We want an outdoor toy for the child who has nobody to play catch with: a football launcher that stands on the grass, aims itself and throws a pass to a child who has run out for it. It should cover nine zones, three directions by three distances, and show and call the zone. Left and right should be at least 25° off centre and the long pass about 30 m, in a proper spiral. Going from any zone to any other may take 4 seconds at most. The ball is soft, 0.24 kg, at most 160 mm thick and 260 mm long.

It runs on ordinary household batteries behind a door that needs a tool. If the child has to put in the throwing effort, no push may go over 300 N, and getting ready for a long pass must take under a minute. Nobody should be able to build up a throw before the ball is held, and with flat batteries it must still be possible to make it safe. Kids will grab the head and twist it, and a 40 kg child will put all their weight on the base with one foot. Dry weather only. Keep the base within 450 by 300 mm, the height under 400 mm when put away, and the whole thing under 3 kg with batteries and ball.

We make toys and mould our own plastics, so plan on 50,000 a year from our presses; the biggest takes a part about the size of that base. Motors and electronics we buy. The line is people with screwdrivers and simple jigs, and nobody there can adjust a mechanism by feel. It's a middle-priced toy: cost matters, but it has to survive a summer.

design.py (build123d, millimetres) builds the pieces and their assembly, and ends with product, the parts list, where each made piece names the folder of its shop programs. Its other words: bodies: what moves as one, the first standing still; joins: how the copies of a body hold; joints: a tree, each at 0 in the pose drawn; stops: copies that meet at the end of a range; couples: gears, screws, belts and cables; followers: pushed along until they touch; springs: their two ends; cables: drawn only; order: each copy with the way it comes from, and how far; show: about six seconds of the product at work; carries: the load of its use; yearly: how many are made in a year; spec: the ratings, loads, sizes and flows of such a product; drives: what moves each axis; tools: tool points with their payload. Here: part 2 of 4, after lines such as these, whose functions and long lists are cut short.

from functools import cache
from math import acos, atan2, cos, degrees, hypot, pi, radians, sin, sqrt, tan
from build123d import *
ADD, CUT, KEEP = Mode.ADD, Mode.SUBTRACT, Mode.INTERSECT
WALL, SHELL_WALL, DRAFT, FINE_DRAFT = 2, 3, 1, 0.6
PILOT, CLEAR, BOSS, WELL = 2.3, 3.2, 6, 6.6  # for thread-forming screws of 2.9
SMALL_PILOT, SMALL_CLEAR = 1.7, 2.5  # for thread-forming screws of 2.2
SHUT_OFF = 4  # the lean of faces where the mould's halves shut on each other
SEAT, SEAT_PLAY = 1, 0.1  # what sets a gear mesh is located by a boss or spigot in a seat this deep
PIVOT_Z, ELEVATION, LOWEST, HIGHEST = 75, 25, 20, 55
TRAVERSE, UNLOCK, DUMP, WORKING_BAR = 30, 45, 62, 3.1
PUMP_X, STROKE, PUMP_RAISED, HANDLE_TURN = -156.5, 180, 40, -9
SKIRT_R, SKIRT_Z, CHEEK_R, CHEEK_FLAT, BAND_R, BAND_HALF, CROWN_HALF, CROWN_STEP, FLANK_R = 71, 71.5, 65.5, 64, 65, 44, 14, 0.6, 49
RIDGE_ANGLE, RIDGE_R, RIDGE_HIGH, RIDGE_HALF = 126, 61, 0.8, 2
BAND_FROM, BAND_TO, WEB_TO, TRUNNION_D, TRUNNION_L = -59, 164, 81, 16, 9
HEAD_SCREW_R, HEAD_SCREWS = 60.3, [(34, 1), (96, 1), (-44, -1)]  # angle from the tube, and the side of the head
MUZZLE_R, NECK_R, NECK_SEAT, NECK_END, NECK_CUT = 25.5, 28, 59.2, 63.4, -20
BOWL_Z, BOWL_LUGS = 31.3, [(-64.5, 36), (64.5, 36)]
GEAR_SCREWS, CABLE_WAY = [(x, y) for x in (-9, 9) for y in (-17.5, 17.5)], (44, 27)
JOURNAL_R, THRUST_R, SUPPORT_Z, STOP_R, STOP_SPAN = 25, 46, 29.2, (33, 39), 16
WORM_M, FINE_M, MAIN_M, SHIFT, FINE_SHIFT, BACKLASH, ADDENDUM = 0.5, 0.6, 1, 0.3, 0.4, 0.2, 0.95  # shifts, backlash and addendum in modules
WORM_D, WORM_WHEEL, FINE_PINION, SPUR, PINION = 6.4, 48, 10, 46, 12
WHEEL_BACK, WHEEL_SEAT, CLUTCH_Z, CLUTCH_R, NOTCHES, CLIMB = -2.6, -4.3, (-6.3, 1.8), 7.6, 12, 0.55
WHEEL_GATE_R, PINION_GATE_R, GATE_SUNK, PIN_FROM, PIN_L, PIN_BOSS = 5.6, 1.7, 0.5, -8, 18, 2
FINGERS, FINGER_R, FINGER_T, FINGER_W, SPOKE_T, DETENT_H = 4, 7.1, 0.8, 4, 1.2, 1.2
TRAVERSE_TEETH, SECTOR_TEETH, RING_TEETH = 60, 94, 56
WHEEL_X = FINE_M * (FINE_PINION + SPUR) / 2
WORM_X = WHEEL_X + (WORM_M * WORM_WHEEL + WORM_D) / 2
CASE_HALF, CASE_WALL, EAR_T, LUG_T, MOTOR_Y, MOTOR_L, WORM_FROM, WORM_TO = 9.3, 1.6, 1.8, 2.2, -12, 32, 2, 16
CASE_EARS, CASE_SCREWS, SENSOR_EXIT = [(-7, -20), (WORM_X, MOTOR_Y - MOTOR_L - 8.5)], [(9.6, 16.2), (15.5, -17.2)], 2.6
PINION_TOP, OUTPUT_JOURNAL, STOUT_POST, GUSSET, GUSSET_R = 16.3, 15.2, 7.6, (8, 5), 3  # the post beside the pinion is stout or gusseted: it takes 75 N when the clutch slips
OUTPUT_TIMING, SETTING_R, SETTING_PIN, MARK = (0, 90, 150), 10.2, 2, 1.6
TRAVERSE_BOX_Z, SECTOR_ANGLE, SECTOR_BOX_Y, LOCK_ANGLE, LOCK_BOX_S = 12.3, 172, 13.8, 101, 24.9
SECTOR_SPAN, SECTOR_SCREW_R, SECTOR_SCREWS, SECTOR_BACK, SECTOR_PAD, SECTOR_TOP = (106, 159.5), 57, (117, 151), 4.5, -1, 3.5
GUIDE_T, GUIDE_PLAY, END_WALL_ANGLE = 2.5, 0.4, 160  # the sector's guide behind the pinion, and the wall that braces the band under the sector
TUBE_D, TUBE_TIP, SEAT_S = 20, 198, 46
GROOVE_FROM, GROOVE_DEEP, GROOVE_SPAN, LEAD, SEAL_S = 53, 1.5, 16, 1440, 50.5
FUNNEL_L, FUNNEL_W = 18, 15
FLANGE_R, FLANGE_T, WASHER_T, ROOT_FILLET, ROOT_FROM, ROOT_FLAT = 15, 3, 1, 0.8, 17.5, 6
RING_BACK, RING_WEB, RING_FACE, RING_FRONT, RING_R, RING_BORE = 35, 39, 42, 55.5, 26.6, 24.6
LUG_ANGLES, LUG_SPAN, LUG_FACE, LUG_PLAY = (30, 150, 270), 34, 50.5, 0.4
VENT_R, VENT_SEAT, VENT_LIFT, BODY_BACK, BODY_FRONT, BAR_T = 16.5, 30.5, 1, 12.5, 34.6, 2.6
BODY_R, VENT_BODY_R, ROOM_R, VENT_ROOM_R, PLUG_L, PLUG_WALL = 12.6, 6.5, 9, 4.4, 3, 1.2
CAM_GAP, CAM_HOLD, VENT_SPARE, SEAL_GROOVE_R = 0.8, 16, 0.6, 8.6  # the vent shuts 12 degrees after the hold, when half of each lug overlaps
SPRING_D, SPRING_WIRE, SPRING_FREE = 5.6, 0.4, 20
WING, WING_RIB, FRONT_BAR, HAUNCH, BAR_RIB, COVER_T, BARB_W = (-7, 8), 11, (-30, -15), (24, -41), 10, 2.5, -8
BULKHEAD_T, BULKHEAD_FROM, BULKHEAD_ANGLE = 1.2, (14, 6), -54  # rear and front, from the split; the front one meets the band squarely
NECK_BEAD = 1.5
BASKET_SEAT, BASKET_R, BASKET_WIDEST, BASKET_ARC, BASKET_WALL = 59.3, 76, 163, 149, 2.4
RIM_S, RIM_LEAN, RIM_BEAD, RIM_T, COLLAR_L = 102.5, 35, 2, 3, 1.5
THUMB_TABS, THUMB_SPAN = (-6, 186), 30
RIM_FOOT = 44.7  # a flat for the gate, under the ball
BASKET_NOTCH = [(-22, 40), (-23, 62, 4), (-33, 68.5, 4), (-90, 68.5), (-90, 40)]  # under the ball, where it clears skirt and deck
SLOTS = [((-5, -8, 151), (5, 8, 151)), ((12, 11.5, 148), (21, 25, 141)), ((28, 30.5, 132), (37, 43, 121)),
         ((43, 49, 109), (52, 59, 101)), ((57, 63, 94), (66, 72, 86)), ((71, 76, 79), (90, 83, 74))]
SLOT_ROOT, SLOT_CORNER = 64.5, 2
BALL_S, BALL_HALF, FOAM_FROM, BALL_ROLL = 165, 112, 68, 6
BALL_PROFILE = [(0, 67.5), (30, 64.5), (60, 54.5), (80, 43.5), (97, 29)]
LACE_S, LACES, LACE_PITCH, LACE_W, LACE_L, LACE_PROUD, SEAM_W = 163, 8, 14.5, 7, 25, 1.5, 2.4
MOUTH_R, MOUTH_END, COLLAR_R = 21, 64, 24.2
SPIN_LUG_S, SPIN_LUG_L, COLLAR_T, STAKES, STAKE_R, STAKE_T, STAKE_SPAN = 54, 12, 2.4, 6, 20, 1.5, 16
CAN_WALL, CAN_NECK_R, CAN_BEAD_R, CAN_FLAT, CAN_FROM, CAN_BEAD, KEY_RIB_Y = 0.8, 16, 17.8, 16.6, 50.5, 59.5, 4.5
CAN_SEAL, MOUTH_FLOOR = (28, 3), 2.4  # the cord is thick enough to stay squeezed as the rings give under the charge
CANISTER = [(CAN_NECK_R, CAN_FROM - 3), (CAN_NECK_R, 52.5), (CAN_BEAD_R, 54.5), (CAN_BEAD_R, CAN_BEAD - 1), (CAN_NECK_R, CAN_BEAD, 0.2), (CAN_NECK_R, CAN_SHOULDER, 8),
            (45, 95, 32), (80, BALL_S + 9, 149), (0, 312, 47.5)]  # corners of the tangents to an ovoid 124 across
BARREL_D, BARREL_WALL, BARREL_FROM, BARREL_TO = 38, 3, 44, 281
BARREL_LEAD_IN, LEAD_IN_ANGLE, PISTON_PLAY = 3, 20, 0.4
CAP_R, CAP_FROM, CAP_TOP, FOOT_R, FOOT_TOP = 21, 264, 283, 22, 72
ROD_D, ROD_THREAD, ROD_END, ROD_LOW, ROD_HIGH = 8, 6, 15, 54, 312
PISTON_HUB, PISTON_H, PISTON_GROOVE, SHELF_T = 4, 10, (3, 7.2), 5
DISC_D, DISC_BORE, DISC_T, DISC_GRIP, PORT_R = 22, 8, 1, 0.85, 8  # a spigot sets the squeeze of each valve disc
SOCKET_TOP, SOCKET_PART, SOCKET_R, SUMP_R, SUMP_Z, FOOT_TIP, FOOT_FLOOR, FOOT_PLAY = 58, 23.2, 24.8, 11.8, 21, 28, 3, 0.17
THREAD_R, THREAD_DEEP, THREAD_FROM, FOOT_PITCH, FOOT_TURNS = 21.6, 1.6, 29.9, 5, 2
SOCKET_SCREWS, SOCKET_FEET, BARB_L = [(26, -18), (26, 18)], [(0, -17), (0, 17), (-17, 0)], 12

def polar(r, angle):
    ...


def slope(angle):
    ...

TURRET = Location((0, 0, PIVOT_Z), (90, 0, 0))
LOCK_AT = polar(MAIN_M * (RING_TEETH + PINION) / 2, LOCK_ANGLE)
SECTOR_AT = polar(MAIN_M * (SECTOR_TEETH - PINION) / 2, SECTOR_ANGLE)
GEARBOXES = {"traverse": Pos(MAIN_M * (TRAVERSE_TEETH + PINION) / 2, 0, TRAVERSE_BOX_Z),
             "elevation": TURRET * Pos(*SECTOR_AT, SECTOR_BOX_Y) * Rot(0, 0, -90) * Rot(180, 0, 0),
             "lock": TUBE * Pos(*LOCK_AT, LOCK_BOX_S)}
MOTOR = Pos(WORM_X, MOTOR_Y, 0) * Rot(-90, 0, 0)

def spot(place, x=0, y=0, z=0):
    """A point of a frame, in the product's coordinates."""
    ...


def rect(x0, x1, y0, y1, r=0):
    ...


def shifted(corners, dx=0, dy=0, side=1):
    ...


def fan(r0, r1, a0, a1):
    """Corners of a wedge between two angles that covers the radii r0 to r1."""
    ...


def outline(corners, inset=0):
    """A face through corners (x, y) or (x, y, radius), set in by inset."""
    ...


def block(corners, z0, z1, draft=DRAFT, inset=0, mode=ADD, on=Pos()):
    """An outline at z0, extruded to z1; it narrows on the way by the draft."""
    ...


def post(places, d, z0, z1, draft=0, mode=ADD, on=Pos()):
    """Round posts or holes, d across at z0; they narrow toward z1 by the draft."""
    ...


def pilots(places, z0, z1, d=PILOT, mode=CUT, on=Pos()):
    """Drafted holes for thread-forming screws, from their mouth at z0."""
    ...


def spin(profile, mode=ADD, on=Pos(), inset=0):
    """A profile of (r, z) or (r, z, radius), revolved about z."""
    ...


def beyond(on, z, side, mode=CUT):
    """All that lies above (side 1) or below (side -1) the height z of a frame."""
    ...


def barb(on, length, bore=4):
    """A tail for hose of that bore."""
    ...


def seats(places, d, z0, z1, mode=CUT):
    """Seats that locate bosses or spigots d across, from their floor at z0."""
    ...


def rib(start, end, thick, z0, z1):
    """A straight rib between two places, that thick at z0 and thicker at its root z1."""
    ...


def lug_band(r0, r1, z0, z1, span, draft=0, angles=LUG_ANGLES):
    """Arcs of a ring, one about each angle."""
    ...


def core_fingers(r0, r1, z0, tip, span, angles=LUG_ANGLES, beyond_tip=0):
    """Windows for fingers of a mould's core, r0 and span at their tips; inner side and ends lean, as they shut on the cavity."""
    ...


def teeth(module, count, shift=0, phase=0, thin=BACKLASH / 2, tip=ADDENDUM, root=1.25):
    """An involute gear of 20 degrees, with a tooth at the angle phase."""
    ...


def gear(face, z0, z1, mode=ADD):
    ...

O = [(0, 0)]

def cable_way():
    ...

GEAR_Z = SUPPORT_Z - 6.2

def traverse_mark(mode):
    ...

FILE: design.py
def make_traverse_gear():
    web = GEAR_Z + WALL + SEAT
    with BuildPart() as wheel:
        gear(teeth(MAIN_M, TRAVERSE_TEETH, -SHIFT, 180 / TRAVERSE_TEETH), GEAR_Z, SUPPORT_Z - 0.4)
        post(O, 2 * JOURNAL_R + 3.2, web, BOWL_Z, -DRAFT, CUT)
        spin([(JOURNAL_R - 1.9, web), (JOURNAL_R + 0.04, web), (JOURNAL_R - 0.02, BOWL_Z - 0.6), (JOURNAL_R - 0.4, BOWL_Z - 0.2), (JOURNAL_R - 1.8, BOWL_Z - 0.2)])
        block(cable_way(), GEAR_Z, BOWL_Z, 0, mode=CUT)
        seats(GEAR_SCREWS, BOSS, GEAR_Z + WALL, web)
        post(GEAR_SCREWS, CLEAR, GEAR_Z, GEAR_Z + WALL, mode=CUT)
        traverse_mark(CUT)
    return wheel.part


# ---- Pivot shell and head: z runs along the elevation axis, from the split outward

UPRIGHT = TURRET.inverse()


def band_body(inset=0):
    """The orange band as a solid drum, or with an inset the room in it: a flat crown that steps down to a straight flank."""
    r, top = BAND_R - inset, BAND_HALF - inset
    crown = [(r - 1.2, CROWN_HALF + 1, 3)] if inset else [(r - 0.2, CROWN_HALF), (r - 0.2 - CROWN_STEP, CROWN_HALF + 0.2)]
    with BuildPart() as drum:
        spin([(0, -1), (r, -1), *crown, (FLANK_R - inset / 2, top, inset / 2), (0, top)], on=Rot(0, 0, BAND_TO + 20))
    return drum.part


def band_ridge():
    """A ridge along the seam, which rises out of the crown toward the back."""
    place = Rot(0, 0, RIDGE_ANGLE) * Pos(BAND_R + RIDGE_HIGH - RIDGE_R, 0) * Rot(0, 0, 180)
    spin([(0, -1), (RIDGE_R, -1), (RIDGE_R - 0.05, RIDGE_HALF), (RIDGE_R - 2, RIDGE_HALF + 0.8), (0, RIDGE_HALF + 0.8)], on=place)


def band_way():
    """The band's way through the skirt."""
    r, crease = BAND_R + 0.4, CROWN_HALF + 0.6
    spin([(0, -1), (r + crease * slope(SHUT_OFF), -1), (r, crease), (FLANK_R + 0.6, BAND_HALF + 0.5), (0, BAND_HALF + 0.5)])


def cheek(inset, mode):
    r, rim, flat = CHEEK_R - inset, BAND_HALF + 0.5 - inset / 2, CHEEK_FLAT - inset
    with BuildSketch(Plane.XZ) as section:
        with BuildLine():
            Polyline((sqrt(r**2 - flat**2), flat), (0, flat), (0, rim), (sqrt(r**2 - rim**2), rim))
            RadiusArc((sqrt(r**2 - rim**2), rim), (sqrt(r**2 - flat**2), flat), -r)
        make_face()
    revolve(section.sketch, Axis.Z, mode=mode)


BOWL = [(0, BOWL_Z), (56, BOWL_Z, 4), (SKIRT_R, 55, 20), (SKIRT_R, SKIRT_Z - 0.3, 2.5), (58, SKIRT_Z + 0.8), (0, SKIRT_Z + 0.8)]


@cache
def bowl_room():
    """The room in a pivot shell half, with the head's way through its top; the band's ends stop on its floor just beyond the range."""
    with BuildPart() as room:
        spin([(0, BOWL_Z + 1), (54.2, BOWL_Z + 1), (SKIRT_R - WALL, 55.6, 18), (SKIRT_R - WALL, SKIRT_Z - 2.2), (40, SKIRT_Z + 0.3), (0, SKIRT_Z + 0.3)], on=UPRIGHT * Rot(0, 0, 90))
        band_way()
        cheek(WALL, ADD)
        beyond(UPRIGHT * Pos(0, 0, BOWL_Z + 1.7) * Rot(-FINE_DRAFT, 0, 0), 0, -1)
        fillet(room.faces().sort_by(Axis.Y)[0].edges(), WALL)
    return room.part


def sector_ears():
    return [spot(UPRIGHT * GEARBOXES["elevation"], *ear)[:2] for ear in CASE_EARS]


def gearbox_posts(root):
    """The posts of the elevation gearbox, braced to each other and to the floor."""
    (x0, y0), (x1, y1) = upper, lower = sector_ears()
    floor, over_ear, over_case = BOWL_Z + 1 - PIVOT_Z, SECTOR_BOX_Y + EAR_T + SEAT + SEAT_PLAY, SECTOR_BOX_Y + CASE_HALF + 0.5
    post([upper, lower], BOSS, SECTOR_BOX_Y + EAR_T, root, -FINE_DRAFT)
    # The gusset runs out into the rib below it with a round
    step = y0 - GUSSET[0]
    rib((x0, step - GUSSET_R), (x0, y0 + GUSSET[1]), 1.7, over_ear, root)
    run_out = [(over_ear, step + 0.1), (over_case, step, GUSSET_R), (over_case, step - 2 * GUSSET_R), (over_ear, step - 2 * GUSSET_R)]
    block(run_out, -WALL, WALL, 0, mode=CUT, on=Pos(x0, 0) * Rot(0, -90, 0))
    for start, end in (upper, (x0, floor)), (upper, (x0 - 14, y0)), (lower, (x1, floor)), (lower, (x0, y1)):
        rib(start, end, 1.1, over_case, root)


def pivot_room(side):
    """The room without the trunnion's seat and the posts of the elevation gearbox."""
    with BuildPart() as seat:
        post(O, TRUNNION_D + 3.8, BAND_HALF + 0.5, SKIRT_R, -FINE_DRAFT)
        post(O, TRUNNION_D + 0.3, BAND_HALF + 0.5, SKIRT_R, FINE_DRAFT, CUT)
        if side > 0:
            gearbox_posts(SKIRT_R)
    return bowl_room() - seat.part


PIVOT_LUGS = [(x, z - PIVOT_Z) for x, z in BOWL_LUGS]
PIVOT_SPIGOT = 4.4


def lug_seats(mode):
    seats(PIVOT_LUGS, PIVOT_SPIGOT - 0.1, SEAT, 0, mode)


def pivot_half(side):
    """side 1 is the right half. All below the skirt is"""
    feet = [(x, y) for x, y in GEAR_SCREWS if y < 0]
    with BuildPart() as half:
        cheek(0, ADD)
        beyond(UPRIGHT, SKIRT_Z - 2, -1)
        spin(BOWL, on=UPRIGHT * Rot(0, 0, 90))
        beyond(Pos(), 0, -1)
        for x, y in PIVOT_LUGS:
            block([(-9, -3.3), (3.3, -3.3, 3.1), (3.3, 3.3, 3.1), (-9, 3.3)], 0, WALL + SEAT, 0, on=Pos(x, y) * Rot(0, 0, 0 if x > 0 else 180))
        if side < 0:
            post(PIVOT_LUGS, BOSS, 0, 8.5, DRAFT)
            post(PIVOT_LUGS, PIVOT_SPIGOT, 0, 0.1 - SEAT, 3)
        else:
            lug_seats(CUT)
            gearbox_posts(BAND_HALF + 0.5)
        add(pivot_room(side), mode=CUT)
        post(PIVOT_LUGS, CLEAR if side > 0 else PILOT, -SEAT, 9, mode=CUT)
        # Floor: cable way and bosses for the traverse gear
        block(cable_way(), BOWL_Z - 1, BOWL_Z + 3, 0, mode=CUT, on=UPRIGHT)
        post(feet, BOSS, GEAR_Z + WALL, BOWL_Z + 1, -DRAFT, on=UPRIGHT)
        pilots(feet, GEAR_Z + WALL, BOWL_Z + 3, on=UPRIGHT)
        add(UPRIGHT * lug_band(*STOP_R, BOWL_Z, SUPPORT_Z + 0.2, STOP_SPAN, DRAFT, [270]))  # traverse stop
        if side > 0:
            pilots(sector_ears(), SECTOR_BOX_Y + EAR_T, SECTOR_BOX_Y + EAR_T + 12)
        else:
            mirror(about=Plane.XY, mode=Mode.REPLACE)
    return half.part


def make_right_pivot_shell():
    return pivot_half(1)


def make_left_pivot_shell():
    return pivot_half(-1)


ALONG_TUBE = Rot(0, 90, 0)
HEAD_BOSSES = {side: [polar(HEAD_SCREW_R, a) for a, s in HEAD_SCREWS if s == side] for side in (1, -1)}
HEAD_SEAT, HEAD_WELL = 2.4, 4.6
WELL_LIP, WELL_NOTCH = 15.5, 3.6  # the lowest screw's well is notched where it leaves the flank, so that its lip is blunt
SECTOR_BOSSES = [polar(SECTOR_SCREW_R, a) for a in SECTOR_SCREWS]
PINION_WAY_R = hypot(*SECTOR_AT)
SECTOR_MARK = [polar(PINION_WAY_R, SECTOR_ANGLE - ELEVATION)]


@cache
def band_room():
    with BuildPart() as room:
        add(band_body(WALL))
        post(O, 2 * MUZZLE_R, 40, 80, on=ALONG_TUBE)
    return room.part


def band_gap(mode):
    """The band is open below the skirt; its two ends lean as the mould's shut-off faces do"""
    block(fan(0, 90, BAND_TO, BAND_FROM + 360), -1, BAND_HALF + 1, -SHUT_OFF, mode=mode)


def wall_bosses(side, width, z, mode=ADD):
    """Bosses at the screws whose heads lie on that side. Each runs out into the band at its full width, and leaves no slit beside it."""
    inner = HEAD_SCREW_R - width / 2
    for angle in [a for a, s in HEAD_SCREWS if s == side]:
        plan = [(inner, -width / 2, width / 2 - 0.4), (BAND_R + 1, -width / 2), (BAND_R + 1, width / 2), (inner, width / 2, width / 2 - 0.4)]
        block(plan, z, BAND_HALF - 8, -FINE_DRAFT, mode=mode, on=Rot(0, 0, angle))


def head_bosses(side):
    with BuildPart() as bosses:
        wall_bosses(side, HEAD_WELL + 2.6, 0)
        wall_bosses(-side, HEAD_WELL + 0.4, 0)
        # Bulkheads over the valve's wings and under its front bar carry a load on the ball into the band
        rear, front = BODY_BACK - COVER_T / 2, BODY_FRONT - BAR_T / 2
        rib((rear, WING[1] + 0.7), (rear, BAND_R), BULKHEAD_T, BULKHEAD_FROM[0], BAND_HALF - 0.5)
        rib((front, HAUNCH[1] - 0.6), polar(BAND_R, BULKHEAD_ANGLE), BULKHEAD_T, BULKHEAD_FROM[1], BAND_HALF - 0.5)
        if side < 0:
            # An end wall, from the rear bulkhead to the band, holds the sector against its pinion
            rib((rear, WING[1] + 2), polar(BAND_R, END_WALL_ANGLE), BULKHEAD_T, BULKHEAD_FROM[0], BAND_HALF - 0.5)
            post(SECTOR_BOSSES, BOSS - 0.4, SECTOR_BACK, BAND_HALF, -FINE_DRAFT)
            for angle in SECTOR_SCREWS:
                rib(polar(SECTOR_SCREW_R, angle), polar(BAND_R, angle), 1.4, SECTOR_BACK + SEAT + 0.5, BAND_HALF)
        add(band_body(WALL / 2), mode=KEEP)
        post(HEAD_BOSSES[-side], HEAD_WELL - 0.2, 0.1 - SEAT, 0)
    return bosses.part


def basket_neck():
    """The neck that the basket snaps on"""
    with BuildPart() as neck:
        spin([(20, 48), (NECK_R + 3, 48), (NECK_R + 3, NECK_SEAT), (NECK_R, NECK_SEAT), (NECK_R, NECK_SEAT + 2.2), (NECK_R + NECK_BEAD, NECK_SEAT + 2.3),
              (NECK_R - 0.3, NECK_END), (20, NECK_END)], on=ALONG_TUBE)
        block(rect(NECK_SEAT - 1, NECK_SEAT + 2, NECK_R - 1, NECK_R + 1.8), -2, 2, 0)
        beyond(Pos(0, NECK_CUT, 0) * Rot(-88, 0, 0), 0, -1)
    return neck.part


def head_half(side):
    """side 1 is the right half."""
    with BuildPart() as half:
        add(band_body())
        band_ridge()
        block(rect(NECK_SEAT, BAND_R + 1, 0, NECK_R + 3), -2, BAND_HALF, 0, mode=CUT)  # the basket's seat
        add(basket_neck())
        add(band_room(), mode=CUT)
        beyond(Pos(), 0, -1)
        add(head_bosses(side))
        band_gap(CUT)
        # Side web and trunnion: the right web is open for the gearbox's posts, the left one is whole and carries the sector
        if side > 0:
            with BuildSketch(Plane.XY.offset(BAND_HALF - WALL - 0.5)) as opening:
                Circle(FLANK_R - 1.5)
                add(outline(fan(0, 90, WEB_TO, 200)), mode=KEEP)
                fillet(opening.vertices().sort_by(Axis.Y)[-1], 12)
            extrude(amount=4, mode=CUT)
        else:
            post(SECTOR_MARK, SMALL_CLEAR, BAND_HALF - WALL, BAND_HALF, mode=CUT)
        post(O, 26, BAND_HALF - WALL, BAND_HALF)
        spin([(6, BAND_HALF), (TRUNNION_D / 2, BAND_HALF), (TRUNNION_D / 2 - 0.09, BAND_HALF + TRUNNION_L - 0.5), (7.4, BAND_HALF + TRUNNION_L), (6, BAND_HALF + TRUNNION_L)])
        post(O, 12, BAND_HALF - 3, BAND_HALF + 10, -FINE_DRAFT, CUT)
        block(rect(BODY_BACK - COVER_T, BODY_BACK, *WING), BAND_HALF - 3, BAND_HALF + 1, 0, -0.1, CUT)
        block(rect(BODY_FRONT - BAR_T, BODY_FRONT, *FRONT_BAR), BAND_HALF - 3, BAND_HALF + 1, 0, -0.1, CUT)
        post(HEAD_BOSSES[side], HEAD_WELL, HEAD_SEAT, BAND_HALF, -FINE_DRAFT, CUT)
        post(HEAD_BOSSES[side], HEAD_WELL, 0, SEAT, mode=CUT)
        post(HEAD_BOSSES[side], SMALL_CLEAR, 0, 4, mode=CUT)
        pilots(HEAD_BOSSES[-side], -SEAT, 11, SMALL_PILOT)
        if side < 0:
            pilots(SECTOR_BOSSES, SECTOR_BACK, 18)
            block(rect(HEAD_SCREW_R, BAND_R + 1, -WELL_NOTCH / 2, WELL_NOTCH / 2), WELL_LIP, BAND_HALF, -FINE_DRAFT, mode=CUT, on=Rot(0, 0, HEAD_SCREWS[-1][0]))
            mirror(about=Plane.XY, mode=Mode.REPLACE)
    return half.part


def make_right_head_half():
    return head_half(1)


def make_left_head_half():
    return head_half(-1)


def sector_recesses(mode):
    """In the sector's back: a round seat for one boss and a slot toward it for the other."""
    back, half = -SECTOR_BACK - SEAT, (BOSS - 0.4 + SEAT_PLAY) / 2
    seats(SECTOR_BOSSES[1:], BOSS - 0.4, -SECTOR_BACK, back, mode)
    block(rect(-half, half, -half - 0.5, half + 0.5, half - 0.1), -SECTOR_BACK, back, -3, mode=mode, on=Pos(*SECTOR_BOSSES[0]) * Rot(0, 0, sum(SECTOR_SCREWS) / 2))


def make_elevation_sector():
    """Internal teeth, and across its floor a smooth guide behind the pinion, which keeps them in mesh until the clutch slips.
    Its timing mark is a hole in the floor, in line with one in the head's web: the setting pin drops through both into the pinion's core"""
    gap = SECTOR_ANGLE - ELEVATION + (270 - SECTOR_ANGLE) * PINION / SECTOR_TEETH
    pitch, back = MAIN_M * SECTOR_TEETH / 2, -SECTOR_BACK - SEAT
    floor, face, guide = back + WALL, WALL - SECTOR_BACK, PINION_WAY_R - MAIN_M * (PINION / 2 + ADDENDUM + SHIFT) - GUIDE_PLAY
    with BuildPart() as sector:
        spin([(40, back), (BAND_R - 3.5, back), (BAND_R - 3.5, face), (pitch + 3.7, face, 1), (pitch + 3.6, SECTOR_TOP), (40, SECTOR_TOP)])
        gear(teeth(MAIN_M, SECTOR_TEETH, SHIFT, gap, -BACKLASH / 2, 1.25, 0.75), floor, 4, CUT)
        spin([(guide - GUIDE_T - 0.1, back), (PINION_WAY_R, back), (PINION_WAY_R, floor), (guide + 0.05, floor, 1), (guide - 0.05, SECTOR_TOP, 0.8), (guide - GUIDE_T, SECTOR_TOP)])
        block(fan(0, 90, *SECTOR_SPAN), back, 4, FINE_DRAFT, mode=KEEP)
        post(SECTOR_BOSSES, BOSS + 0.5, face, SECTOR_PAD, DRAFT)
        post(SECTOR_BOSSES, CLEAR, back, 4, mode=CUT)
        post(SECTOR_MARK, SMALL_CLEAR, back, floor, mode=CUT)
        sector_recesses(CUT)
    return sector.part


# ---- The gearbox

def case_plan(inset):
    with BuildSketch() as plan:
        Circle(FINE_M * SPUR / 2 + 2.5 - inset)
        with Locations((WHEEL_X, 0)):
            Circle(WORM_M * WORM_WHEEL / 2 + 2.5 - inset)
        add(outline(rect(WHEEL_X, WORM_X + 6.8, MOTOR_Y - 4, 6.2, 2.6), inset))
        add(outline(rect(WORM_X - 11.9, WORM_X + 11.9, MOTOR_Y - MOTOR_L - 3.9, MOTOR_Y + 2.1, 2.6), inset))
    return plan.face()


@cache
def case_body(inset=0):
    with BuildPart() as body:
        extrude(case_plan(inset), CASE_HALF - inset, dir=(0, 0, 1), taper=FINE_DRAFT)
        fillet(body.faces().sort_by(Axis.Z)[-1].edges(), CASE_WALL / 2 if inset else CASE_WALL)
    return body.part


def lead_ways(mode):
    post([(-7, 0), (7, 0)], 2.2, -MOTOR_L - 5, -MOTOR_L - 1, mode=mode, on=MOTOR)


def sensor_way(mode):
    block(rect(SENSOR_EXIT - 1.8, SENSOR_EXIT + 1.8, -17.5, -11), -1, 7.3, SHUT_OFF, mode=mode)


CASE_SPIGOT = 3.6


def lid_seats(mode):
    seats(CASE_SCREWS, CASE_SPIGOT - 0.1, SEAT, 0, mode)


def pin_seat(mode):
    """The lid's blind hole, which shuts the wheel pin in, with its lead-in, and a recess in which the scar of the pinion's gate runs free."""
    floor, top = CASE_HALF - CASE_WALL, PIN_FROM + PIN_L + 0.3
    sunk = floor + GATE_SUNK
    spin([(0, floor), (PINION_GATE_R + 0.9, floor), (PINION_GATE_R + 0.7, sunk), (1.35, sunk), (1.05, sunk + 0.3), (1.05, top), (0, top)], mode, Pos(WHEEL_X, 0))


def gate_relief(mode):
    """A groove in the case's floor, in which the scar of the worm wheel's gate runs free."""
    floor = CASE_HALF - CASE_WALL
    spin([(WHEEL_GATE_R - 1.6, floor), (WHEEL_GATE_R + 1.6, floor), (WHEEL_GATE_R + 1, floor + GATE_SUNK), (WHEEL_GATE_R - 1, floor + GATE_SUNK)], mode, Pos(WHEEL_X, 0))


def case_half(side):
    """side 1 is the lid, through which the pinion stands; side -1 holds the pin and the sensor."""
    floor, motor_end = CASE_HALF - CASE_WALL, MOTOR_Y - MOTOR_L
    with BuildPart() as case:
        add(case_body())
        for (x, y), root in zip(CASE_EARS, (-11, motor_end - 2)):
            block([(x - 4.2, root), (x - 4.2, y - 4.2, 4), (x + 4.2, y - 4.2, 4), (x + 4.2, root)], 0, EAR_T + SEAT, 0)
        for x, y in CASE_SCREWS:
            end = y + (2.8 if y > 0 else -2.8)
            block([(x - 2.8, y * 0.6), (x - 2.8, end, 2.7), (x + 2.8, end, 2.7), (x + 2.8, y * 0.6)], 0, 6 if side > 0 else LUG_T)
        add(case_body(CASE_WALL), mode=CUT)
        # The ears seat on their posts, and the lid's spigots in the case
        seats(CASE_EARS, BOSS, EAR_T, EAR_T + SEAT)
        post(CASE_EARS, CLEAR, 0, EAR_T, mode=CUT)
        if side > 0:
            post(CASE_SCREWS, CASE_SPIGOT, 0, 0.1 - SEAT, 3)
        else:
            lid_seats(CUT)
        post(CASE_SCREWS, SMALL_PILOT if side > 0 else SMALL_CLEAR, -SEAT, 7 if side > 0 else LUG_T, mode=CUT)
        # Motor cradle and ways for its leads
        block(rect(WORM_X - 5.2, WORM_X + 6, MOTOR_Y + 0.1, MOTOR_Y + 1.6), floor + 0.5, 0, FINE_DRAFT)
        post(O, 6.1, 0, 3, mode=CUT, on=MOTOR)
        for y in (MOTOR_Y - 5, motor_end + 5):
            block(rect(WORM_X - 6, WORM_X + 6, y - 0.7, y + 0.7), 7.52, floor + 0.5, 0)
        lead_ways(CUT)
        if side > 0:
            post(O, OUTPUT_JOURNAL + 0.2, floor, CASE_HALF, mode=CUT)
            post([polar(SETTING_R, 90 + turn) for turn in OUTPUT_TIMING], SETTING_PIN + 0.1, floor, CASE_HALF, mode=CUT)
            post([(WHEEL_X, 0)], 5.4, CASE_HALF, CASE_HALF + PIN_BOSS, 5)
            pin_seat(CUT)
        else:
            post(O, 3.2, floor, CASE_HALF, mode=CUT)
            post([(WHEEL_X, 0)], 4.6, 0.2 - WHEEL_SEAT, floor + 0.5, -DRAFT)
            post([(WHEEL_X, 0)], 1.98, 0, -PIN_FROM, mode=CUT)
            block([(-6.9, -3), (-5.6, -3), (-5.6, 6.1), (5.6, 6.1), (5.6, -3), (6.9, -3), (6.9, 7.4), (-6.9, 7.4)], floor - 2.4, floor + 0.5, 0)
            for x in (-4.9, 4.9):
                block(rect(x - 0.7, x + 0.7, -7.4, -6.1), floor - 2.4, floor + 0.5, 0)
            sensor_way(CUT)
            gate_relief(CUT)
            mirror(about=Plane.XY, mode=Mode.REPLACE)
    return case.part


def make_gear_case():
    return case_half(-1)


def make_gear_case_lid():
    return case_half(1)


def make_worm():
    """Single start, right-handed; the lead angle of 4.5 degrees locks itself. It is pressed on the motor's knurl."""
    lead, pitch = pi * WORM_M, WORM_D / 2
    root, top = pitch - 1.25 * WORM_M, pitch + WORM_M
    half = lambda r: lead / 4 + WORM_M * BACKLASH / 3 + (r - pitch) * slope(20)
    with BuildPart() as worm:
        post(O, 2 * top, WORM_FROM, WORM_TO)
        section = Rot(90, 0, 0) * outline([(root, -half(root)), (top + 0.1, -half(top + 0.1)), (top + 0.1, half(top + 0.1)), (root, half(root))])
        groove = Solid.sweep(section, Wire(Edge.make_helix(lead, lead, pitch)), is_frenet=True)
        for k in range(-4, 3):
            add(Rot(0, 0, 180) * Pos(0, 0, -MOTOR_Y + k * lead) * groove, mode=CUT, clean=False)
        post(O, 1.91, WORM_FROM, WORM_TO, mode=CUT)
    return worm.part


def detent(grow=0):
    """A tooth of the clutch, with flanks of 45 degrees."""
    tip = CLUTCH_R + CLIMB + grow
    return [(tip - 1.2, -1.5), (tip, -0.3), (tip, 0.3), (tip - 1.2, 1.5)]


def make_worm_wheel():
    """A deep, notched cup for the clutch; it stands on the case's boss."""
    (low, high), under = CLUTCH_Z, 0.3 + CASE_WALL - CASE_HALF
    with BuildPart() as wheel:
        gear(teeth(WORM_M, WORM_WHEEL, tip=1), WHEEL_BACK, high)
        post(O, 2 * CLUTCH_R + 3.6, WHEEL_BACK, under, DRAFT)
        post(O, 2 * CLUTCH_R, low, high, -FINE_DRAFT, CUT)
        for k in range(NOTCHES):
            block(detent(0.05), low, high, -FINE_DRAFT, mode=CUT, on=Rot(0, 0, 360 * k / NOTCHES))
        hub = high - SPOKE_T - 0.1
        spin([(0, low), (4, low), (3.9, WHEEL_SEAT + 1.2), (2.35, WHEEL_SEAT + 1.2), (2.3, hub), (0, hub)])
        post(O, 5.4, WHEEL_SEAT, under, -DRAFT, CUT)
        post(O, 2.1, WHEEL_SEAT, high, mode=CUT)
    return wheel.part


def make_clutch_pinion():
    """Four straight fingers hang into the wheel's cup. Each is its own mirror image, so they click over the notches alike in both directions:
    in a cup swollen by damp air, 2.4 N lifts a detent, at 1.1% of strain, and the greased clutch slips at 0.09 N m, with under 45 MPa in any tooth."""
    (low, high), across = CLUTCH_Z, Rot(90, 0, 0)
    tip, root = low + 0.2, FINGER_R - 0.08
    finger = [(0, high), (root, high), (FINGER_R, tip), (FINGER_R - FINGER_T, tip), (root - FINGER_T, high - SPOKE_T, 0.4), (0, high - SPOKE_T)]
    with BuildPart() as pinion:
        for k in range(FINGERS):
            turn = Rot(0, 0, 360 * k / FINGERS)
            block(finger, -FINGER_W / 2, FINGER_W / 2, 0, on=turn * across)
            block(detent(), tip, tip + DETENT_H, 0, on=turn)
        post(O, 7.8, high, high - SPOKE_T)
        gear(teeth(FINE_M, FINE_PINION, FINE_SHIFT, 180 / FINE_PINION), high, CASE_HALF - CASE_WALL - 0.2)
        post(O, 2.1, low, CASE_HALF, mode=CUT)
    return pinion.part


def make_output_gear():
    floor = CASE_HALF - CASE_WALL
    with BuildPart() as output:
        gear(teeth(FINE_M, SPUR, -FINE_SHIFT), 2.3, floor - 0.2)
        gear(teeth(MAIN_M, PINION, SHIFT), CASE_HALF + 0.3, PINION_TOP)
        post(O, OUTPUT_JOURNAL, floor - 0.2, CASE_HALF + 0.3, DRAFT)
        spin([(4.8, 2), (11.4, 2), (11.3, 5.6), (4.9, 5.6)], CUT)
        post([polar(SETTING_R, 90)], SETTING_PIN + 0.1, 5, floor, mode=CUT)
        spin([(0, 3), (2.9, 3), (2.8, -4.9), (2, -4.9), (2, 0.1 - floor), (1.5, 0.1 - floor), (1.5, -CASE_HALF + 0.3), (1.2, -CASE_HALF), (0, -CASE_HALF)])
        block(rect(-3, 3, 1.5, 3), -floor, -4.9, 0, mode=CUT)  # the flat that turns the sensor
        spin([(0, PINION_TOP), (3.4, PINION_TOP), (3.25, 4.3), (1.2, 4.3), (1.1, -3), (0, -3)], CUT)
    return output.part


# ---- Launch tube, lock and vent: z runs along the tube

def groove_angle(s):
    """Where the groove's driving flank lies; all along it, it faces the mould half that forms it."""
    return (s - TUBE_TIP) * 360 / LEAD - 1


def tube_cores():
    """The bore: a long core from the tip, and a short one from the root that ends beyond the seal's groove."""
    step = GROOVE_FROM + 3
    return [[(0, step), (5.95, step), (7.2, TUBE_TIP), (7.2, TUBE_TIP + 5), (0, TUBE_TIP + 5)], [(0, ROOT_FROM - 5), (6.1, ROOT_FROM - 5), (6.1, ROOT_FROM), (5.75, step), (0, step)]]


def groove_funnel():
    """The groove opens out to a quarter of the tube's round at its tip, and turns the ball's lug into line as the ball is pushed on"""
    with BuildPart() as funnel:
        mouth = [(0.5, TUBE_TIP - FUNNEL_L - 3, 0.6), (FUNNEL_W / 2, TUBE_TIP + 0.5), (-FUNNEL_W / 2, TUBE_TIP + 0.5)]
        block(mouth, 1, TUBE_D, -DRAFT, on=Rot(0, 0, 90) * Rot(90, 0, 0))
        post(O, TUBE_D - 2 * GROOVE_DEEP - 0.4, SEAT_S, TUBE_TIP + 2, mode=CUT, on=Rot(0, 0, 180))
    return funnel.part

def make_launch_tube():
    """The spin groove's driving flank is radial, so it doesn't wedge the ball."""
    r, flange = TUBE_D / 2, SEAT_S - FLANGE_T
    with BuildPart() as tube:
        spin([(0, ROOT_FROM), (r - 0.4, ROOT_FROM), (r, ROOT_FROM + 0.6), (r, flange, ROOT_FILLET), (FLANGE_R, flange + 0.15),
              (FLANGE_R, SEAT_S - 0.12), (r, SEAT_S, 0.5), (r, SEAL_S - 1.4), (SEAL_GROOVE_R, SEAL_S - 1.35, 0.4), (SEAL_GROOVE_R, SEAL_S + 1.35, 0.4),
              (r, SEAL_S + 1.4), (r, TUBE_TIP - 1), (r - 0.6, TUBE_TIP), (0, TUBE_TIP)])
        for core in tube_cores():
            spin(core, CUT)
        block(rect(r - 0.7, r + 1, -5, 5), ROOT_FROM, ROOT_FROM + ROOT_FLAT, 0, mode=CUT)
        corners = [(r - GROOVE_DEEP, 0), (r + 0.5, 0), polar(r + 0.5, GROOVE_SPAN + 5), polar(r - GROOVE_DEEP, GROOVE_SPAN)]
        section, length = Pos(0, 0, GROOVE_FROM) * Rot(0, 0, groove_angle(GROOVE_FROM)) * outline(corners), TUBE_TIP + 1 - GROOVE_FROM
        add(Solid.extrude_linear_with_rotation(section, (0, 0, GROOVE_FROM), (0, 0, length), 360 * length / LEAD), mode=CUT)  # spin groove
        add(groove_funnel(), mode=CUT)
    return tube.part


def make_sliding_washer():
    """Greased"""
    with BuildPart() as washer:
        post(O, 2 * FLANGE_R, RING_FACE, RING_FACE + WASHER_T)
        post(O, TUBE_D + 2 * ROOT_FILLET, RING_FACE, RING_FACE + WASHER_T, mode=CUT)
    return washer.part


def ring_windows(beyond_tip=0):
    return core_fingers(MOUTH_R + 0.1, RING_BORE + 0.15, RING_BACK - 1, LUG_FACE + LUG_PLAY, LUG_SPAN + 1.5, beyond_tip=beyond_tip)


def lug_ramps():
    """A lead-in under the leading end of each lug."""
    with BuildPart() as ramps:
        for angle in LUG_ANGLES:
            block([(1, -1), (-5, -1), (-5, 0), (1, 1.4)], MOUTH_R - 2, RING_R, 0, on=Rot(0, 0, angle + LUG_SPAN / 2) * Pos(0, 0, LUG_FACE + LUG_PLAY) * Rot(0, 0, 90) * Rot(90, 0, 0))
        post(O, 2 * RING_BORE - 0.2, RING_FACE, RING_FRONT, mode=KEEP)
    return ramps.part


def make_lock_ring():
    """It opens against the ball's spin, so that the ball's lugs turn away from its own. One cam on its back holds the vent open until half of each lug overlaps;
    the other opens it past the shut position, where half of each lug still holds: to unload, the ring waits there until the charge is out"""
    phase, hub = LOCK_ANGLE + UNLOCK + ((LOCK_ANGLE + 180) * PINION / 360 + 0.5) * 360 / RING_TEETH, TUBE_D / 2 + 2.2
    with BuildPart() as ring:
        gear(teeth(MAIN_M, RING_TEETH, -SHIFT, phase), RING_BACK, RING_FACE)
        spin([(RING_BORE - 0.14, RING_FACE), (RING_R - 0.2, RING_FACE), (RING_R - 0.35, RING_FRONT), (RING_BORE, RING_FRONT)])
        spin([(hub, RING_BACK), (RING_BORE, RING_BACK), (RING_BORE - 0.05, RING_WEB), (hub + 0.05, RING_WEB)], CUT)
        post(O, 2 * FLANGE_R + 2.8, RING_FACE, RING_FACE + 0.7, 3)  # centres the washer
        post(O, 2 * FLANGE_R + 0.3, RING_FACE, RING_FACE + 0.7, -3, CUT)
        post(O, TUBE_D + 0.25, RING_BACK, RING_FACE, -FINE_DRAFT, CUT)
        add(lug_band(MOUTH_R + 0.35, RING_BORE + 0.5, LUG_FACE + LUG_PLAY, LUG_FACE + LUG_PLAY + 3.4, LUG_SPAN, FINE_DRAFT))
        add(ring_windows(), mode=CUT)
        add(lug_ramps(), mode=CUT)
        add(lug_band(VENT_R - 2, VENT_R + 1.7, RING_WEB + 0.5, RING_WEB - VENT_LIFT - CAM_GAP, CAM_HOLD + 8, FINE_DRAFT, [UNLOCK - 90 - CAM_HOLD / 2 + 4]))
        for turn, side in (CAM_HOLD, 1), (DUMP, -1):
            cam = [(side * x, z) for x, z in [(-5, 0.5), (-5, 0), (-0.8, -VENT_LIFT - CAM_GAP), (2.5, -VENT_LIFT - CAM_GAP), (2.6, 0.5)]]
            block(cam, VENT_R - 2.5, VENT_R + 1.8, 0, on=Rot(0, 0, UNLOCK - turn - 90) * Pos(0, 0, RING_WEB) * Rot(0, 0, 90) * Rot(90, 0, 0))
        post([polar(RING_R - 0.5, LOCK_ANGLE + UNLOCK)], MARK, RING_FACE, RING_FACE + 3, DRAFT)  # timing mark, opposite the pinion
    return ring.part


def lock_ears():
    return shifted(CASE_EARS, *LOCK_AT)


def keyhole(inset, z0, z1, mode=ADD):
    """The air's way behind the tube and across to the vent."""
    post(O, 2 * (ROOM_R - inset), z0, z1, FINE_DRAFT, mode)
    post([(0, -VENT_R)], 2 * (VENT_ROOM_R - inset), z0, z1, FINE_DRAFT, mode)
    block(rect(inset - 3, 3 - inset, -VENT_R, 0), z0, z1, FINE_DRAFT, mode=mode)


def valve_room():
    """It ends in the vent's seat, a cone of 60 degrees."""
    cone = lambda r: (r, VENT_SEAT + 5.2 - r / slope(30))
    with BuildPart() as room:
        keyhole(0, BODY_BACK, BODY_BACK + PLUG_L + 0.5)
        post(O, 2 * ROOM_R - 0.6, BODY_BACK, ROOT_FROM, FINE_DRAFT)
        spin([(0, BODY_BACK), (VENT_ROOM_R - 0.1, BODY_BACK), cone(VENT_ROOM_R - 0.27), cone(1.7), (1.7, BODY_FRONT), (0, BODY_FRONT)], on=Pos(0, -VENT_R))
    return room.part


def make_valve_body():
    """Holds the tube, the vent and the lock gearbox; its haunched and ribbed bar spans the head"""
    plate, (ax, ay) = BODY_FRONT - BAR_T, lock_ears()[0]
    with BuildPart() as body:
        post(O, 2 * BODY_R, plate, BODY_BACK, DRAFT)
        post([(0, -VENT_R)], 2 * VENT_BODY_R, plate, BODY_BACK, FINE_DRAFT)
        block(rect(-5.4, 5.4, -VENT_R, 0), plate, BODY_BACK, FINE_DRAFT)
        block([(-BODY_R, FRONT_BAR[0]), (BODY_R, FRONT_BAR[0]), (BODY_R, 0), (-BODY_R, 0)], plate, BODY_FRONT, 0)
        post(O, 2 * BODY_R, plate, BODY_FRONT)
        post([(ax, ay)], 7, plate, BODY_FRONT)
        block([(0, -8), (hypot(ax, ay), -3.2), (hypot(ax, ay), 3.2), (0, 8)], plate, BODY_FRONT, 0, on=Rot(0, 0, degrees(atan2(ay, ax))))
        bar = [(BAND_HALF - 0.1, FRONT_BAR[1]), (BAND_HALF - 0.1, FRONT_BAR[0]), (BAND_HALF - 4, FRONT_BAR[0], 3), (*HAUNCH, 6)]
        block(bar + [(-x, y, *r) for x, y, *r in bar[::-1]], plate, BODY_FRONT, 0)
        for x in (-3.5, 3.5):
            rib((x, -VENT_R), (x, FRONT_BAR[0] + 1.4), WALL, plate - BAR_RIB, plate)
        rib((3 - BAND_HALF, FRONT_BAR[0] + 1.4), (BAND_HALF - 3, FRONT_BAR[0] + 1.4), WALL, plate - BAR_RIB, plate)
        post(lock_ears(), BOSS, LOCK_BOX_S + EAR_T, plate, -DRAFT)
        pilots(lock_ears(), LOCK_BOX_S + EAR_T, BODY_FRONT)
        add(valve_room(), mode=CUT)
        add(tube_socket(), mode=CUT)
    return body.part


def tube_socket():
    with BuildPart() as socket:
        post(O, TUBE_D + 0.04, ROOT_FROM, BODY_FRONT + 1, -0.5)
        block(rect(TUBE_D / 2 - 0.65, TUBE_D, -6, 6), ROOT_FROM, ROOT_FROM + ROOT_FLAT - 0.3, 0.5, mode=CUT)
    return socket.part


COVER_BARB = Pos(0, BARB_W, BODY_BACK - COVER_T) * Rot(180, 0, 0)


def make_valve_cover():
    """Its plug is cemented into the valve body, and its wings carry the recoil into the head's side webs"""
    back = BODY_BACK - COVER_T
    with BuildPart() as cover:
        post(O, 2 * BODY_R - 0.6, back, BODY_BACK)
        post([(0, -VENT_R)], 2 * VENT_BODY_R - 0.4, back, BODY_BACK)
        block(rect(-5.2, 5.2, -VENT_R, 0), back, BODY_BACK, 0)
        block(rect(-BAND_HALF + 0.1, BAND_HALF - 0.1, *WING), back, BODY_BACK, 0)
        for y in (-2, 5):
            block(rect(WALL + 0.2 - BAND_HALF, BAND_HALF - WALL - 0.2, y - 1, y + 1), back, back - WING_RIB, FINE_DRAFT)
        keyhole(0.03, BODY_BACK, BODY_BACK + PLUG_L)
        keyhole(PLUG_WALL, BODY_BACK + PLUG_L, BODY_BACK, CUT)
        post([(0, -VENT_R)], 4.2, BODY_BACK, BODY_BACK + 4, DRAFT)
        barb(COVER_BARB, BARB_L)
        post(O, 2.5, -COVER_T - 0.1, BARB_L, FINE_DRAFT, CUT, COVER_BARB)
    return cover.part


POPPET_HEAD = VENT_SEAT - 0.8


def make_vent_poppet():
    """Its O-ring lies in a groove between head and collar, and lifts with it"""
    tail, tip, collar = BODY_BACK + 4 + VENT_LIFT + VENT_SPARE, RING_WEB - CAM_GAP, VENT_SEAT + 0.8
    with BuildPart() as poppet:
        spin([(0, tail), (1.7, tail), (1.8, POPPET_HEAD - 2), (3.8, POPPET_HEAD - 2), (3.8, POPPET_HEAD - 1.1), (3.15, POPPET_HEAD), (1.55, POPPET_HEAD),
              (1.55, collar), (2.15, collar), (2.15, collar + 0.25), (1.3, collar + 1.6), (1.25, tip, 1), (0, tip)])
    return poppet.part


SPRING_L = POPPET_HEAD - 2 - VENT_LIFT - BODY_BACK


def make_vent_spring():
    with BuildPart() as spring:
        post(O, SPRING_D, 0, SPRING_L)
        post(O, SPRING_D - 2 * SPRING_WIRE, 0, SPRING_L, mode=CUT)
    return spring.part


# ---- Basket

def basket_r(s, grow=0):
    """The cup's wall is one arc."""
    return BASKET_R - BASKET_ARC + sqrt((BASKET_ARC + grow) ** 2 - (BASKET_WIDEST - s) ** 2)


@cache
def basket_body(grow=0):
    """The cup as a solid; a negative grow gives the room in it."""
    root, middle, mouth = [(basket_r(s, grow), s) for s in (BASKET_SEAT, RIM_S, BASKET_WIDEST)]
    with BuildPart() as body:
        with BuildSketch(Plane.XZ):
            with BuildLine():
                ThreePointArc(root, middle, mouth)
                Polyline(mouth, (0, BASKET_WIDEST), (0, BASKET_SEAT), root)
            make_face()
        revolve(axis=Axis.Z)
    return body.part


RIM = Pos(0, 0, RIM_S) * Rot(RIM_LEAN, 0, 0)
SEAM_DOWN = Rot(0, 0, -90)
BASKET_GATE = (0, -RIM_FOOT, RIM_S - RIM_FOOT * slope(RIM_LEAN))


def basket_slot(sides):
    """A wedge along the tube, rounded at its root and at its slanted end."""
    roots = [Vector(polar(basket_r(SLOT_ROOT), 90 - root)) for root, end, s in sides]
    ends = [Vector(*polar(basket_r(s), 90 - end), s) for root, end, s in sides]
    runs = [Vector(end.X, end.Y) - root for root, end in zip(roots, ends)]
    tips = [tuple(root + run * 1.2)[:2] for root, run in zip(roots, runs)]
    wedge = lambda back, r: [(*tuple(roots[0] - runs[0] * back)[:2], r), *tips, (*tuple(roots[1] - runs[1] * back)[:2], r)]
    middle = (ends[0] + ends[1]) / 2
    across = Plane(middle, z_dir=Vector(middle.X, middle.Y).cross(ends[0] - ends[1]))
    with BuildPart() as slot:
        block(wedge(0, 0), BASKET_SEAT, BASKET_WIDEST, FINE_DRAFT)
        beyond(across.location, 0, 1)
        fillet(slot.faces().sort_by_distance(middle)[0].edges().filter_by(lambda e: abs((e % 0).dot(runs[0].normalized())) > 0.8), SLOT_CORNER)
        block(wedge(0.01, SLOT_CORNER), BASKET_SEAT, BASKET_WIDEST, FINE_DRAFT, mode=KEEP)
    return slot.part


def basket_bead():
    with BuildPart() as bead:
        add(SEAM_DOWN * basket_body(RIM_BEAD))
        beyond(RIM, -RIM_T, -1)
    return bead.part


def basket_room():
    with BuildPart() as room:
        add(SEAM_DOWN * basket_body(-BASKET_WALL))
        beyond(Pos(), BASKET_SEAT + WALL, -1)
    return room.part


def make_basket():
    """A slotted cup, cut off aslant; its rim runs right round."""
    seat, r = BASKET_SEAT, basket_r(BASKET_SEAT)
    with BuildPart() as basket:
        add(SEAM_DOWN * basket_body())
        add(basket_bead())
        spin([(r - 1.1, seat + 1), (r - 1, seat - COLLAR_L), (r + 0.4, seat - COLLAR_L), (r + 0.5, seat + 1)], on=SEAM_DOWN)
        add(lug_band(r, r + 2, seat + 3, seat - 4.5, THUMB_SPAN, DRAFT, THUMB_TABS))
        add(basket_room(), mode=CUT)
        beyond(RIM, 0, 1)
        beyond(Pos(*BASKET_GATE) * Rot(90 + DRAFT, 0, 0), 0, 1)
        slots = [basket_slot(sides) for sides in SLOTS]
        add(slots + [slot.mirror(Plane.YZ) for slot in slots[1:]], mode=CUT)
        post(O, 2 * NECK_R + 0.2, seat - 1, seat + WALL, mode=CUT)
        block(rect(-2.2, 2.2, 0, NECK_R + 2), seat - 1, seat + WALL, 0, mode=CUT)
        block(BASKET_NOTCH, -90, 90, 0, mode=CUT, on=Rot(0, 0, 90) * Rot(90, 0, 0))
    return basket.part


# ---- Ball

def ball_face(grow=0):
    points = [(r + grow, BALL_S - s) for s, r in BALL_PROFILE[:0:-1]] + [(r + grow, BALL_S + s) for s, r in BALL_PROFILE]
    points += [(18 + grow * 0.7, BALL_S + BALL_HALF - 6.2 + grow * 0.7), (8, BALL_S + BALL_HALF - 1.2 + grow), (0, BALL_S + BALL_HALF + grow)]
    with BuildSketch(Plane.XZ) as face:
        with BuildLine():
            Spline(*points)
            Polyline(points[-1], (0, FOAM_FROM), points[0])
        make_face()
    return face.sketch


@cache
def ball_body(grow=0):
    with BuildPart() as body:
        revolve(Rot(0, 0, -5 if grow else 0) * ball_face(grow), Axis.Z, 190 if grow else 180)
    return body.part


@cache
def ball_seams():
    with BuildPart() as seams:
        block(rect(-SEAM_W / 2, SEAM_W / 2, -1, 80), FOAM_FROM - 1, BALL_S + BALL_HALF - 2, 0)
        block(rect(-80, 80, -1, SEAM_W / 2), FOAM_FROM - 1, BALL_S + BALL_HALF - 2, 0)
        add(ball_body(-1), mode=CUT)
    return seams.part


def ball_laces():
    upward, reach = Pos(0, 0, LACE_S) * Rot(-90, 0, 0), LACE_PITCH * (LACES - 1) / 2
    with BuildPart() as laces:
        block(rect(-LACE_W / 2 - 1, LACE_W / 2 + 1, -reach, reach), 50, 72, 0, on=upward)
        for k in range(LACES):
            block(shifted(rect(-LACE_L / 2, LACE_L / 2, -LACE_W / 2, LACE_W / 2, 1.5), 0, k * LACE_PITCH - reach), 50, 72, 0, on=upward)
        add(ball_body(LACE_PROUD), mode=KEEP)
    return laces.part


def canister_face(inset=0):
    with BuildSketch(Plane.XZ) as face:
        add(outline(CANISTER + [(-r, s, *c) for r, s, *c in CANISTER[-2::-1]], inset))
        split(bisect_by=Plane.YZ)
    return face.sketch


def foam_room(mode):
    revolve(SEAM_DOWN * canister_face(-0.15), Axis.Z, mode=mode)


def foam_half(side):
    """side 1 is the half with the laces."""
    with BuildPart() as foam:
        add(ball_body())
        add(ball_seams(), mode=CUT)
        if side > 0:
            add(ball_laces())
        foam_room(CUT)
    return foam.part


def make_upper_foam():
    return foam_half(1)


def make_lower_foam():
    return foam_half(-1)


def canister_body(inset=0):
    with BuildPart() as body:
        revolve(canister_face(inset), Axis.Z)
        for turn in (0, 180):  # flats on the bead, by which the mouth ring spins it
            block(rect(CAN_FLAT - inset, 30, -10, 10), CAN_FROM, CAN_BEAD + 2, 0, mode=CUT, on=Rot(0, 0, turn))
    return body.part


def make_canister():
    """A smooth ovoid of bottle PET, with under 20 MPa in its wall at full charge; stretch-blown from a preform, it yields at five times that."""
    with BuildPart() as canister:
        add(canister_body())
        add(canister_body(CAN_WALL), mode=CUT)
        beyond(Pos(), CAN_FROM, -1)
    return canister.part


def stakes(grow, z0, z1, draft=0):
    """The mouth ring's tabs, or grown all round their slots and heads"""
    half = STAKE_T / 2 + grow
    return lug_band(STAKE_R - half, STAKE_R + half, z0, z1, STAKE_SPAN + 2 * degrees(grow / STAKE_R), draft, [360 * k / STAKES for k in range(STAKES)])


def spin_lug():
    """Its driving flank follows the groove's, and bears over 12 by 1.2 mm; the idle flank runs straight"""
    def section(s):
        tip, root = TUBE_D / 2 - GROOVE_DEEP + 0.2 + (s - SPIN_LUG_S) * slope(FINE_DRAFT), TUBE_D / 2 + 1
        driving, idle = groove_angle(s) + 0.3, groove_angle(SPIN_LUG_S) + GROOVE_SPAN - 1.5 - (s - SPIN_LUG_S) * 0.07
        return Pos(0, 0, s) * outline([polar(tip, driving), polar(root, driving), polar(root, idle + 5), polar(tip, idle)])

    loft([section(SPIN_LUG_S), section(SPIN_LUG_S + SPIN_LUG_L)], ruled=True)


def make_mouth_ring(staked=True):
    """Its six tabs pass through the compression ring and are heat-staked over it: under 8 MPa in them at full charge."""
    r, wall, front = TUBE_D / 2 + 0.15, SEAT_S + MOUTH_FLOOR, MOUTH_END + COLLAR_T
    seal_r, cord = CAN_SEAL[0] / 2 + CAN_SEAL[1], CAN_SEAL[1]
    with BuildPart() as mouth:
        spin([(r + 0.6, SEAT_S), (MOUTH_R, SEAT_S), (MOUTH_R - 0.22, MOUTH_END), (MOUTH_R - 1.8, MOUTH_END), (MOUTH_R - 2, wall),
              (seal_r + 0.95, wall), (seal_r + 0.9, wall + cord), (seal_r + 0.05, wall + cord), (seal_r, wall),
              (12.4, wall), (12.2, SPIN_LUG_S + SPIN_LUG_L), (r + 0.11, SPIN_LUG_S + SPIN_LUG_L), (r, SPIN_LUG_S), (r + 0.07, SEAT_S + 1.2)])
        add(lug_band(MOUTH_R - 1, COLLAR_R, SEAT_S, LUG_FACE, LUG_SPAN, FINE_DRAFT))
        spin_lug()
        # Ribs beside the canister's flats and between the support halves
        for turn in (0, 180):
            for y in (-KEY_RIB_Y, KEY_RIB_Y):
                block(rect(CAN_FLAT + 0.05, MOUTH_R - 1.7, y - 0.7, y + 0.7), wall, MOUTH_END, FINE_DRAFT, on=Rot(0, 0, turn))
        add(stakes(0, MOUTH_END, front + (0 if staked else 2.9), FINE_DRAFT))
        if staked:
            add(stakes(0.8, front, front + 1))
    return mouth.part


def make_support_half():
    """Two of these lie behind the canister's bead"""
    low = CAN_BEAD - 1
    with BuildPart() as half:
        spin([(CAN_NECK_R + 0.2, CAN_BEAD - 0.1), (CAN_BEAD_R, low), (MOUTH_R - 1.96, low), (MOUTH_R - 1.9, MOUTH_END), (CAN_NECK_R + 0.15, MOUTH_END)])
        block(rect(-30, 30, -30, KEY_RIB_Y + 0.7), MOUTH_END, low, -DRAFT, mode=CUT)
        block(rect(-10, 10, MOUTH_R - 2.6, 30), MOUTH_END, low, -FINE_DRAFT, mode=CUT)  # a flat for the gate's scar
    return half.part


def make_compression_ring():
    with BuildPart() as ring:
        spin([(CAN_BEAD_R + 0.2, MOUTH_END), (COLLAR_R, MOUTH_END), (COLLAR_R - 0.1, FOAM_FROM), (MOUTH_R + 1, FOAM_FROM), (MOUTH_R + 0.9, MOUTH_END + COLLAR_T), (CAN_BEAD_R + 0.2, MOUTH_END + COLLAR_T)])
        add(stakes(0.08, MOUTH_END, MOUTH_END + COLLAR_T), mode=CUT)
    return ring.part


# ---- Pump

def make_barrel():
    """Pump tube, extruded to a bore of 32 within 0.15; its top has a lead-in for the piston's O-ring."""
    r, bore = BARREL_D / 2, BARREL_D / 2 - BARREL_WALL
    with BuildPart() as barrel:
        spin([(bore, BARREL_FROM), (r, BARREL_FROM), (r, BARREL_TO), (bore + BARREL_LEAD_IN * slope(LEAD_IN_ANGLE), BARREL_TO), (bore, BARREL_TO - BARREL_LEAD_IN)])
    return barrel.part


PISTON_Z = ROD_LOW - PISTON_HUB
PORTS = [polar(PORT_R, 60 * k) for k in range(6)]


def make_pump_cap():
    r, stop = BARREL_D / 2 + 0.04, ROD_LOW + STROKE
    with BuildPart() as cap:
        spin([(CAP_R + 0.15, CAP_FROM), (CAP_R - 0.05, CAP_TOP, 1.5), (ROD_D / 2 + 0.15, CAP_TOP), (ROD_D / 2 + 0.6, stop), (6.2, stop), (6.65, BARREL_TO, 1), (r, BARREL_TO), (r + 0.16, CAP_FROM)])
        post([(-12, 0), (12, 0)], 2, BARREL_TO, CAP_TOP, mode=CUT)  # air inlets
    return cap.part


def foot_r(z):
    """The foot's collar and the socket's bore taper alike."""
    return FOOT_R - (FOOT_TOP - z) * slope(0.52)


def thread_z(angle):
    return THREAD_FROM + FOOT_PITCH * angle / 360


def thread_rib(root, crest, angle, span, lift=0):
    """A length of the pump's moulded thread: trapezoidal and right-handed, with 0.3 of play between the flanks."""
    half = lambda r: FOOT_PITCH / 4 - 0.075 + (THREAD_R - THREAD_DEEP / 2 - r) * slope(15 if crest > root else -15)
    section = Rot(90, 0, 0) * outline([(root, -half(root)), (crest, -half(crest)), (crest, half(crest)), (root, half(root))])
    path = Wire(Edge.make_helix(FOOT_PITCH, FOOT_PITCH * span / 360, THREAD_R))
    return Pos(0, 0, thread_z(angle) + lift) * Rot(0, 0, angle) * Solid.sweep(section, path, is_frenet=True)


FOOT_BOSS = FOOT_TIP + FOOT_FLOOR + 6.5


def make_pump_foot():
    """Its collar stands 28 deep in socket and deck, and takes the side load; the thread below only draws it onto its seal,
    and an eighth of a turn back lets the charge out. The outlet valve's disc lies under its floor"""
    r, root, spigot, floor = BARREL_D / 2 + 0.02, THREAD_R - THREAD_DEEP, DISC_BORE / 2 - 0.05, FOOT_TIP + FOOT_FLOOR
    with BuildPart() as foot:
        spin([(0, FOOT_BOSS), (2.8, FOOT_BOSS), (2.9, floor), (root - 3, floor, 1), (root - 2.85, BARREL_FROM), (r, BARREL_FROM), (r + 0.25, FOOT_TOP), (FOOT_R, FOOT_TOP),
              (foot_r(BARREL_FROM), BARREL_FROM), (root, BARREL_FROM - 2.2), (root, FOOT_TIP + 0.4), (root - 0.4, FOOT_TIP),
              (spigot, FOOT_TIP), (spigot, FOOT_TIP - DISC_GRIP), (0, FOOT_TIP - DISC_GRIP)], on=Rot(0, 0, 90))
        add(thread_rib(root - 0.5, THREAD_R, 0, 360 * FOOT_TURNS))
        post(PORTS, 2.2, FOOT_TIP, floor, mode=CUT)
        pilots(O, FOOT_TIP - DISC_T, FOOT_BOSS - 1.3)
    return foot.part


def make_valve_disc():
    with BuildPart() as disc:
        post(O, DISC_D, 0, DISC_T)
        post(O, DISC_BORE, 0, DISC_T, mode=CUT)
    return disc.part


def make_piston():
    """The inlet valve's disc lies under its ports"""
    r, spigot, (low, high) = BARREL_D / 2 - BARREL_WALL - PISTON_PLAY, DISC_BORE / 2 - 0.05, PISTON_GROOVE
    with BuildPart() as piston:
        spin([(3.1, -DISC_GRIP), (spigot, -DISC_GRIP), (spigot, 0), (r - 0.5, 0), (r - 0.1, 0.8), (r - 0.05, low), (13.5, low), (13.5, high), (r - 0.05, high),
              (r, PISTON_H), (11.4, PISTON_H), (11.3, 3), (6.1, 3), (6, PISTON_HUB), (3.3, PISTON_HUB), (3.1, PISTON_HUB - 0.3)])
        post(PORTS, 2.2, 0, 3, mode=CUT)
    return piston.part
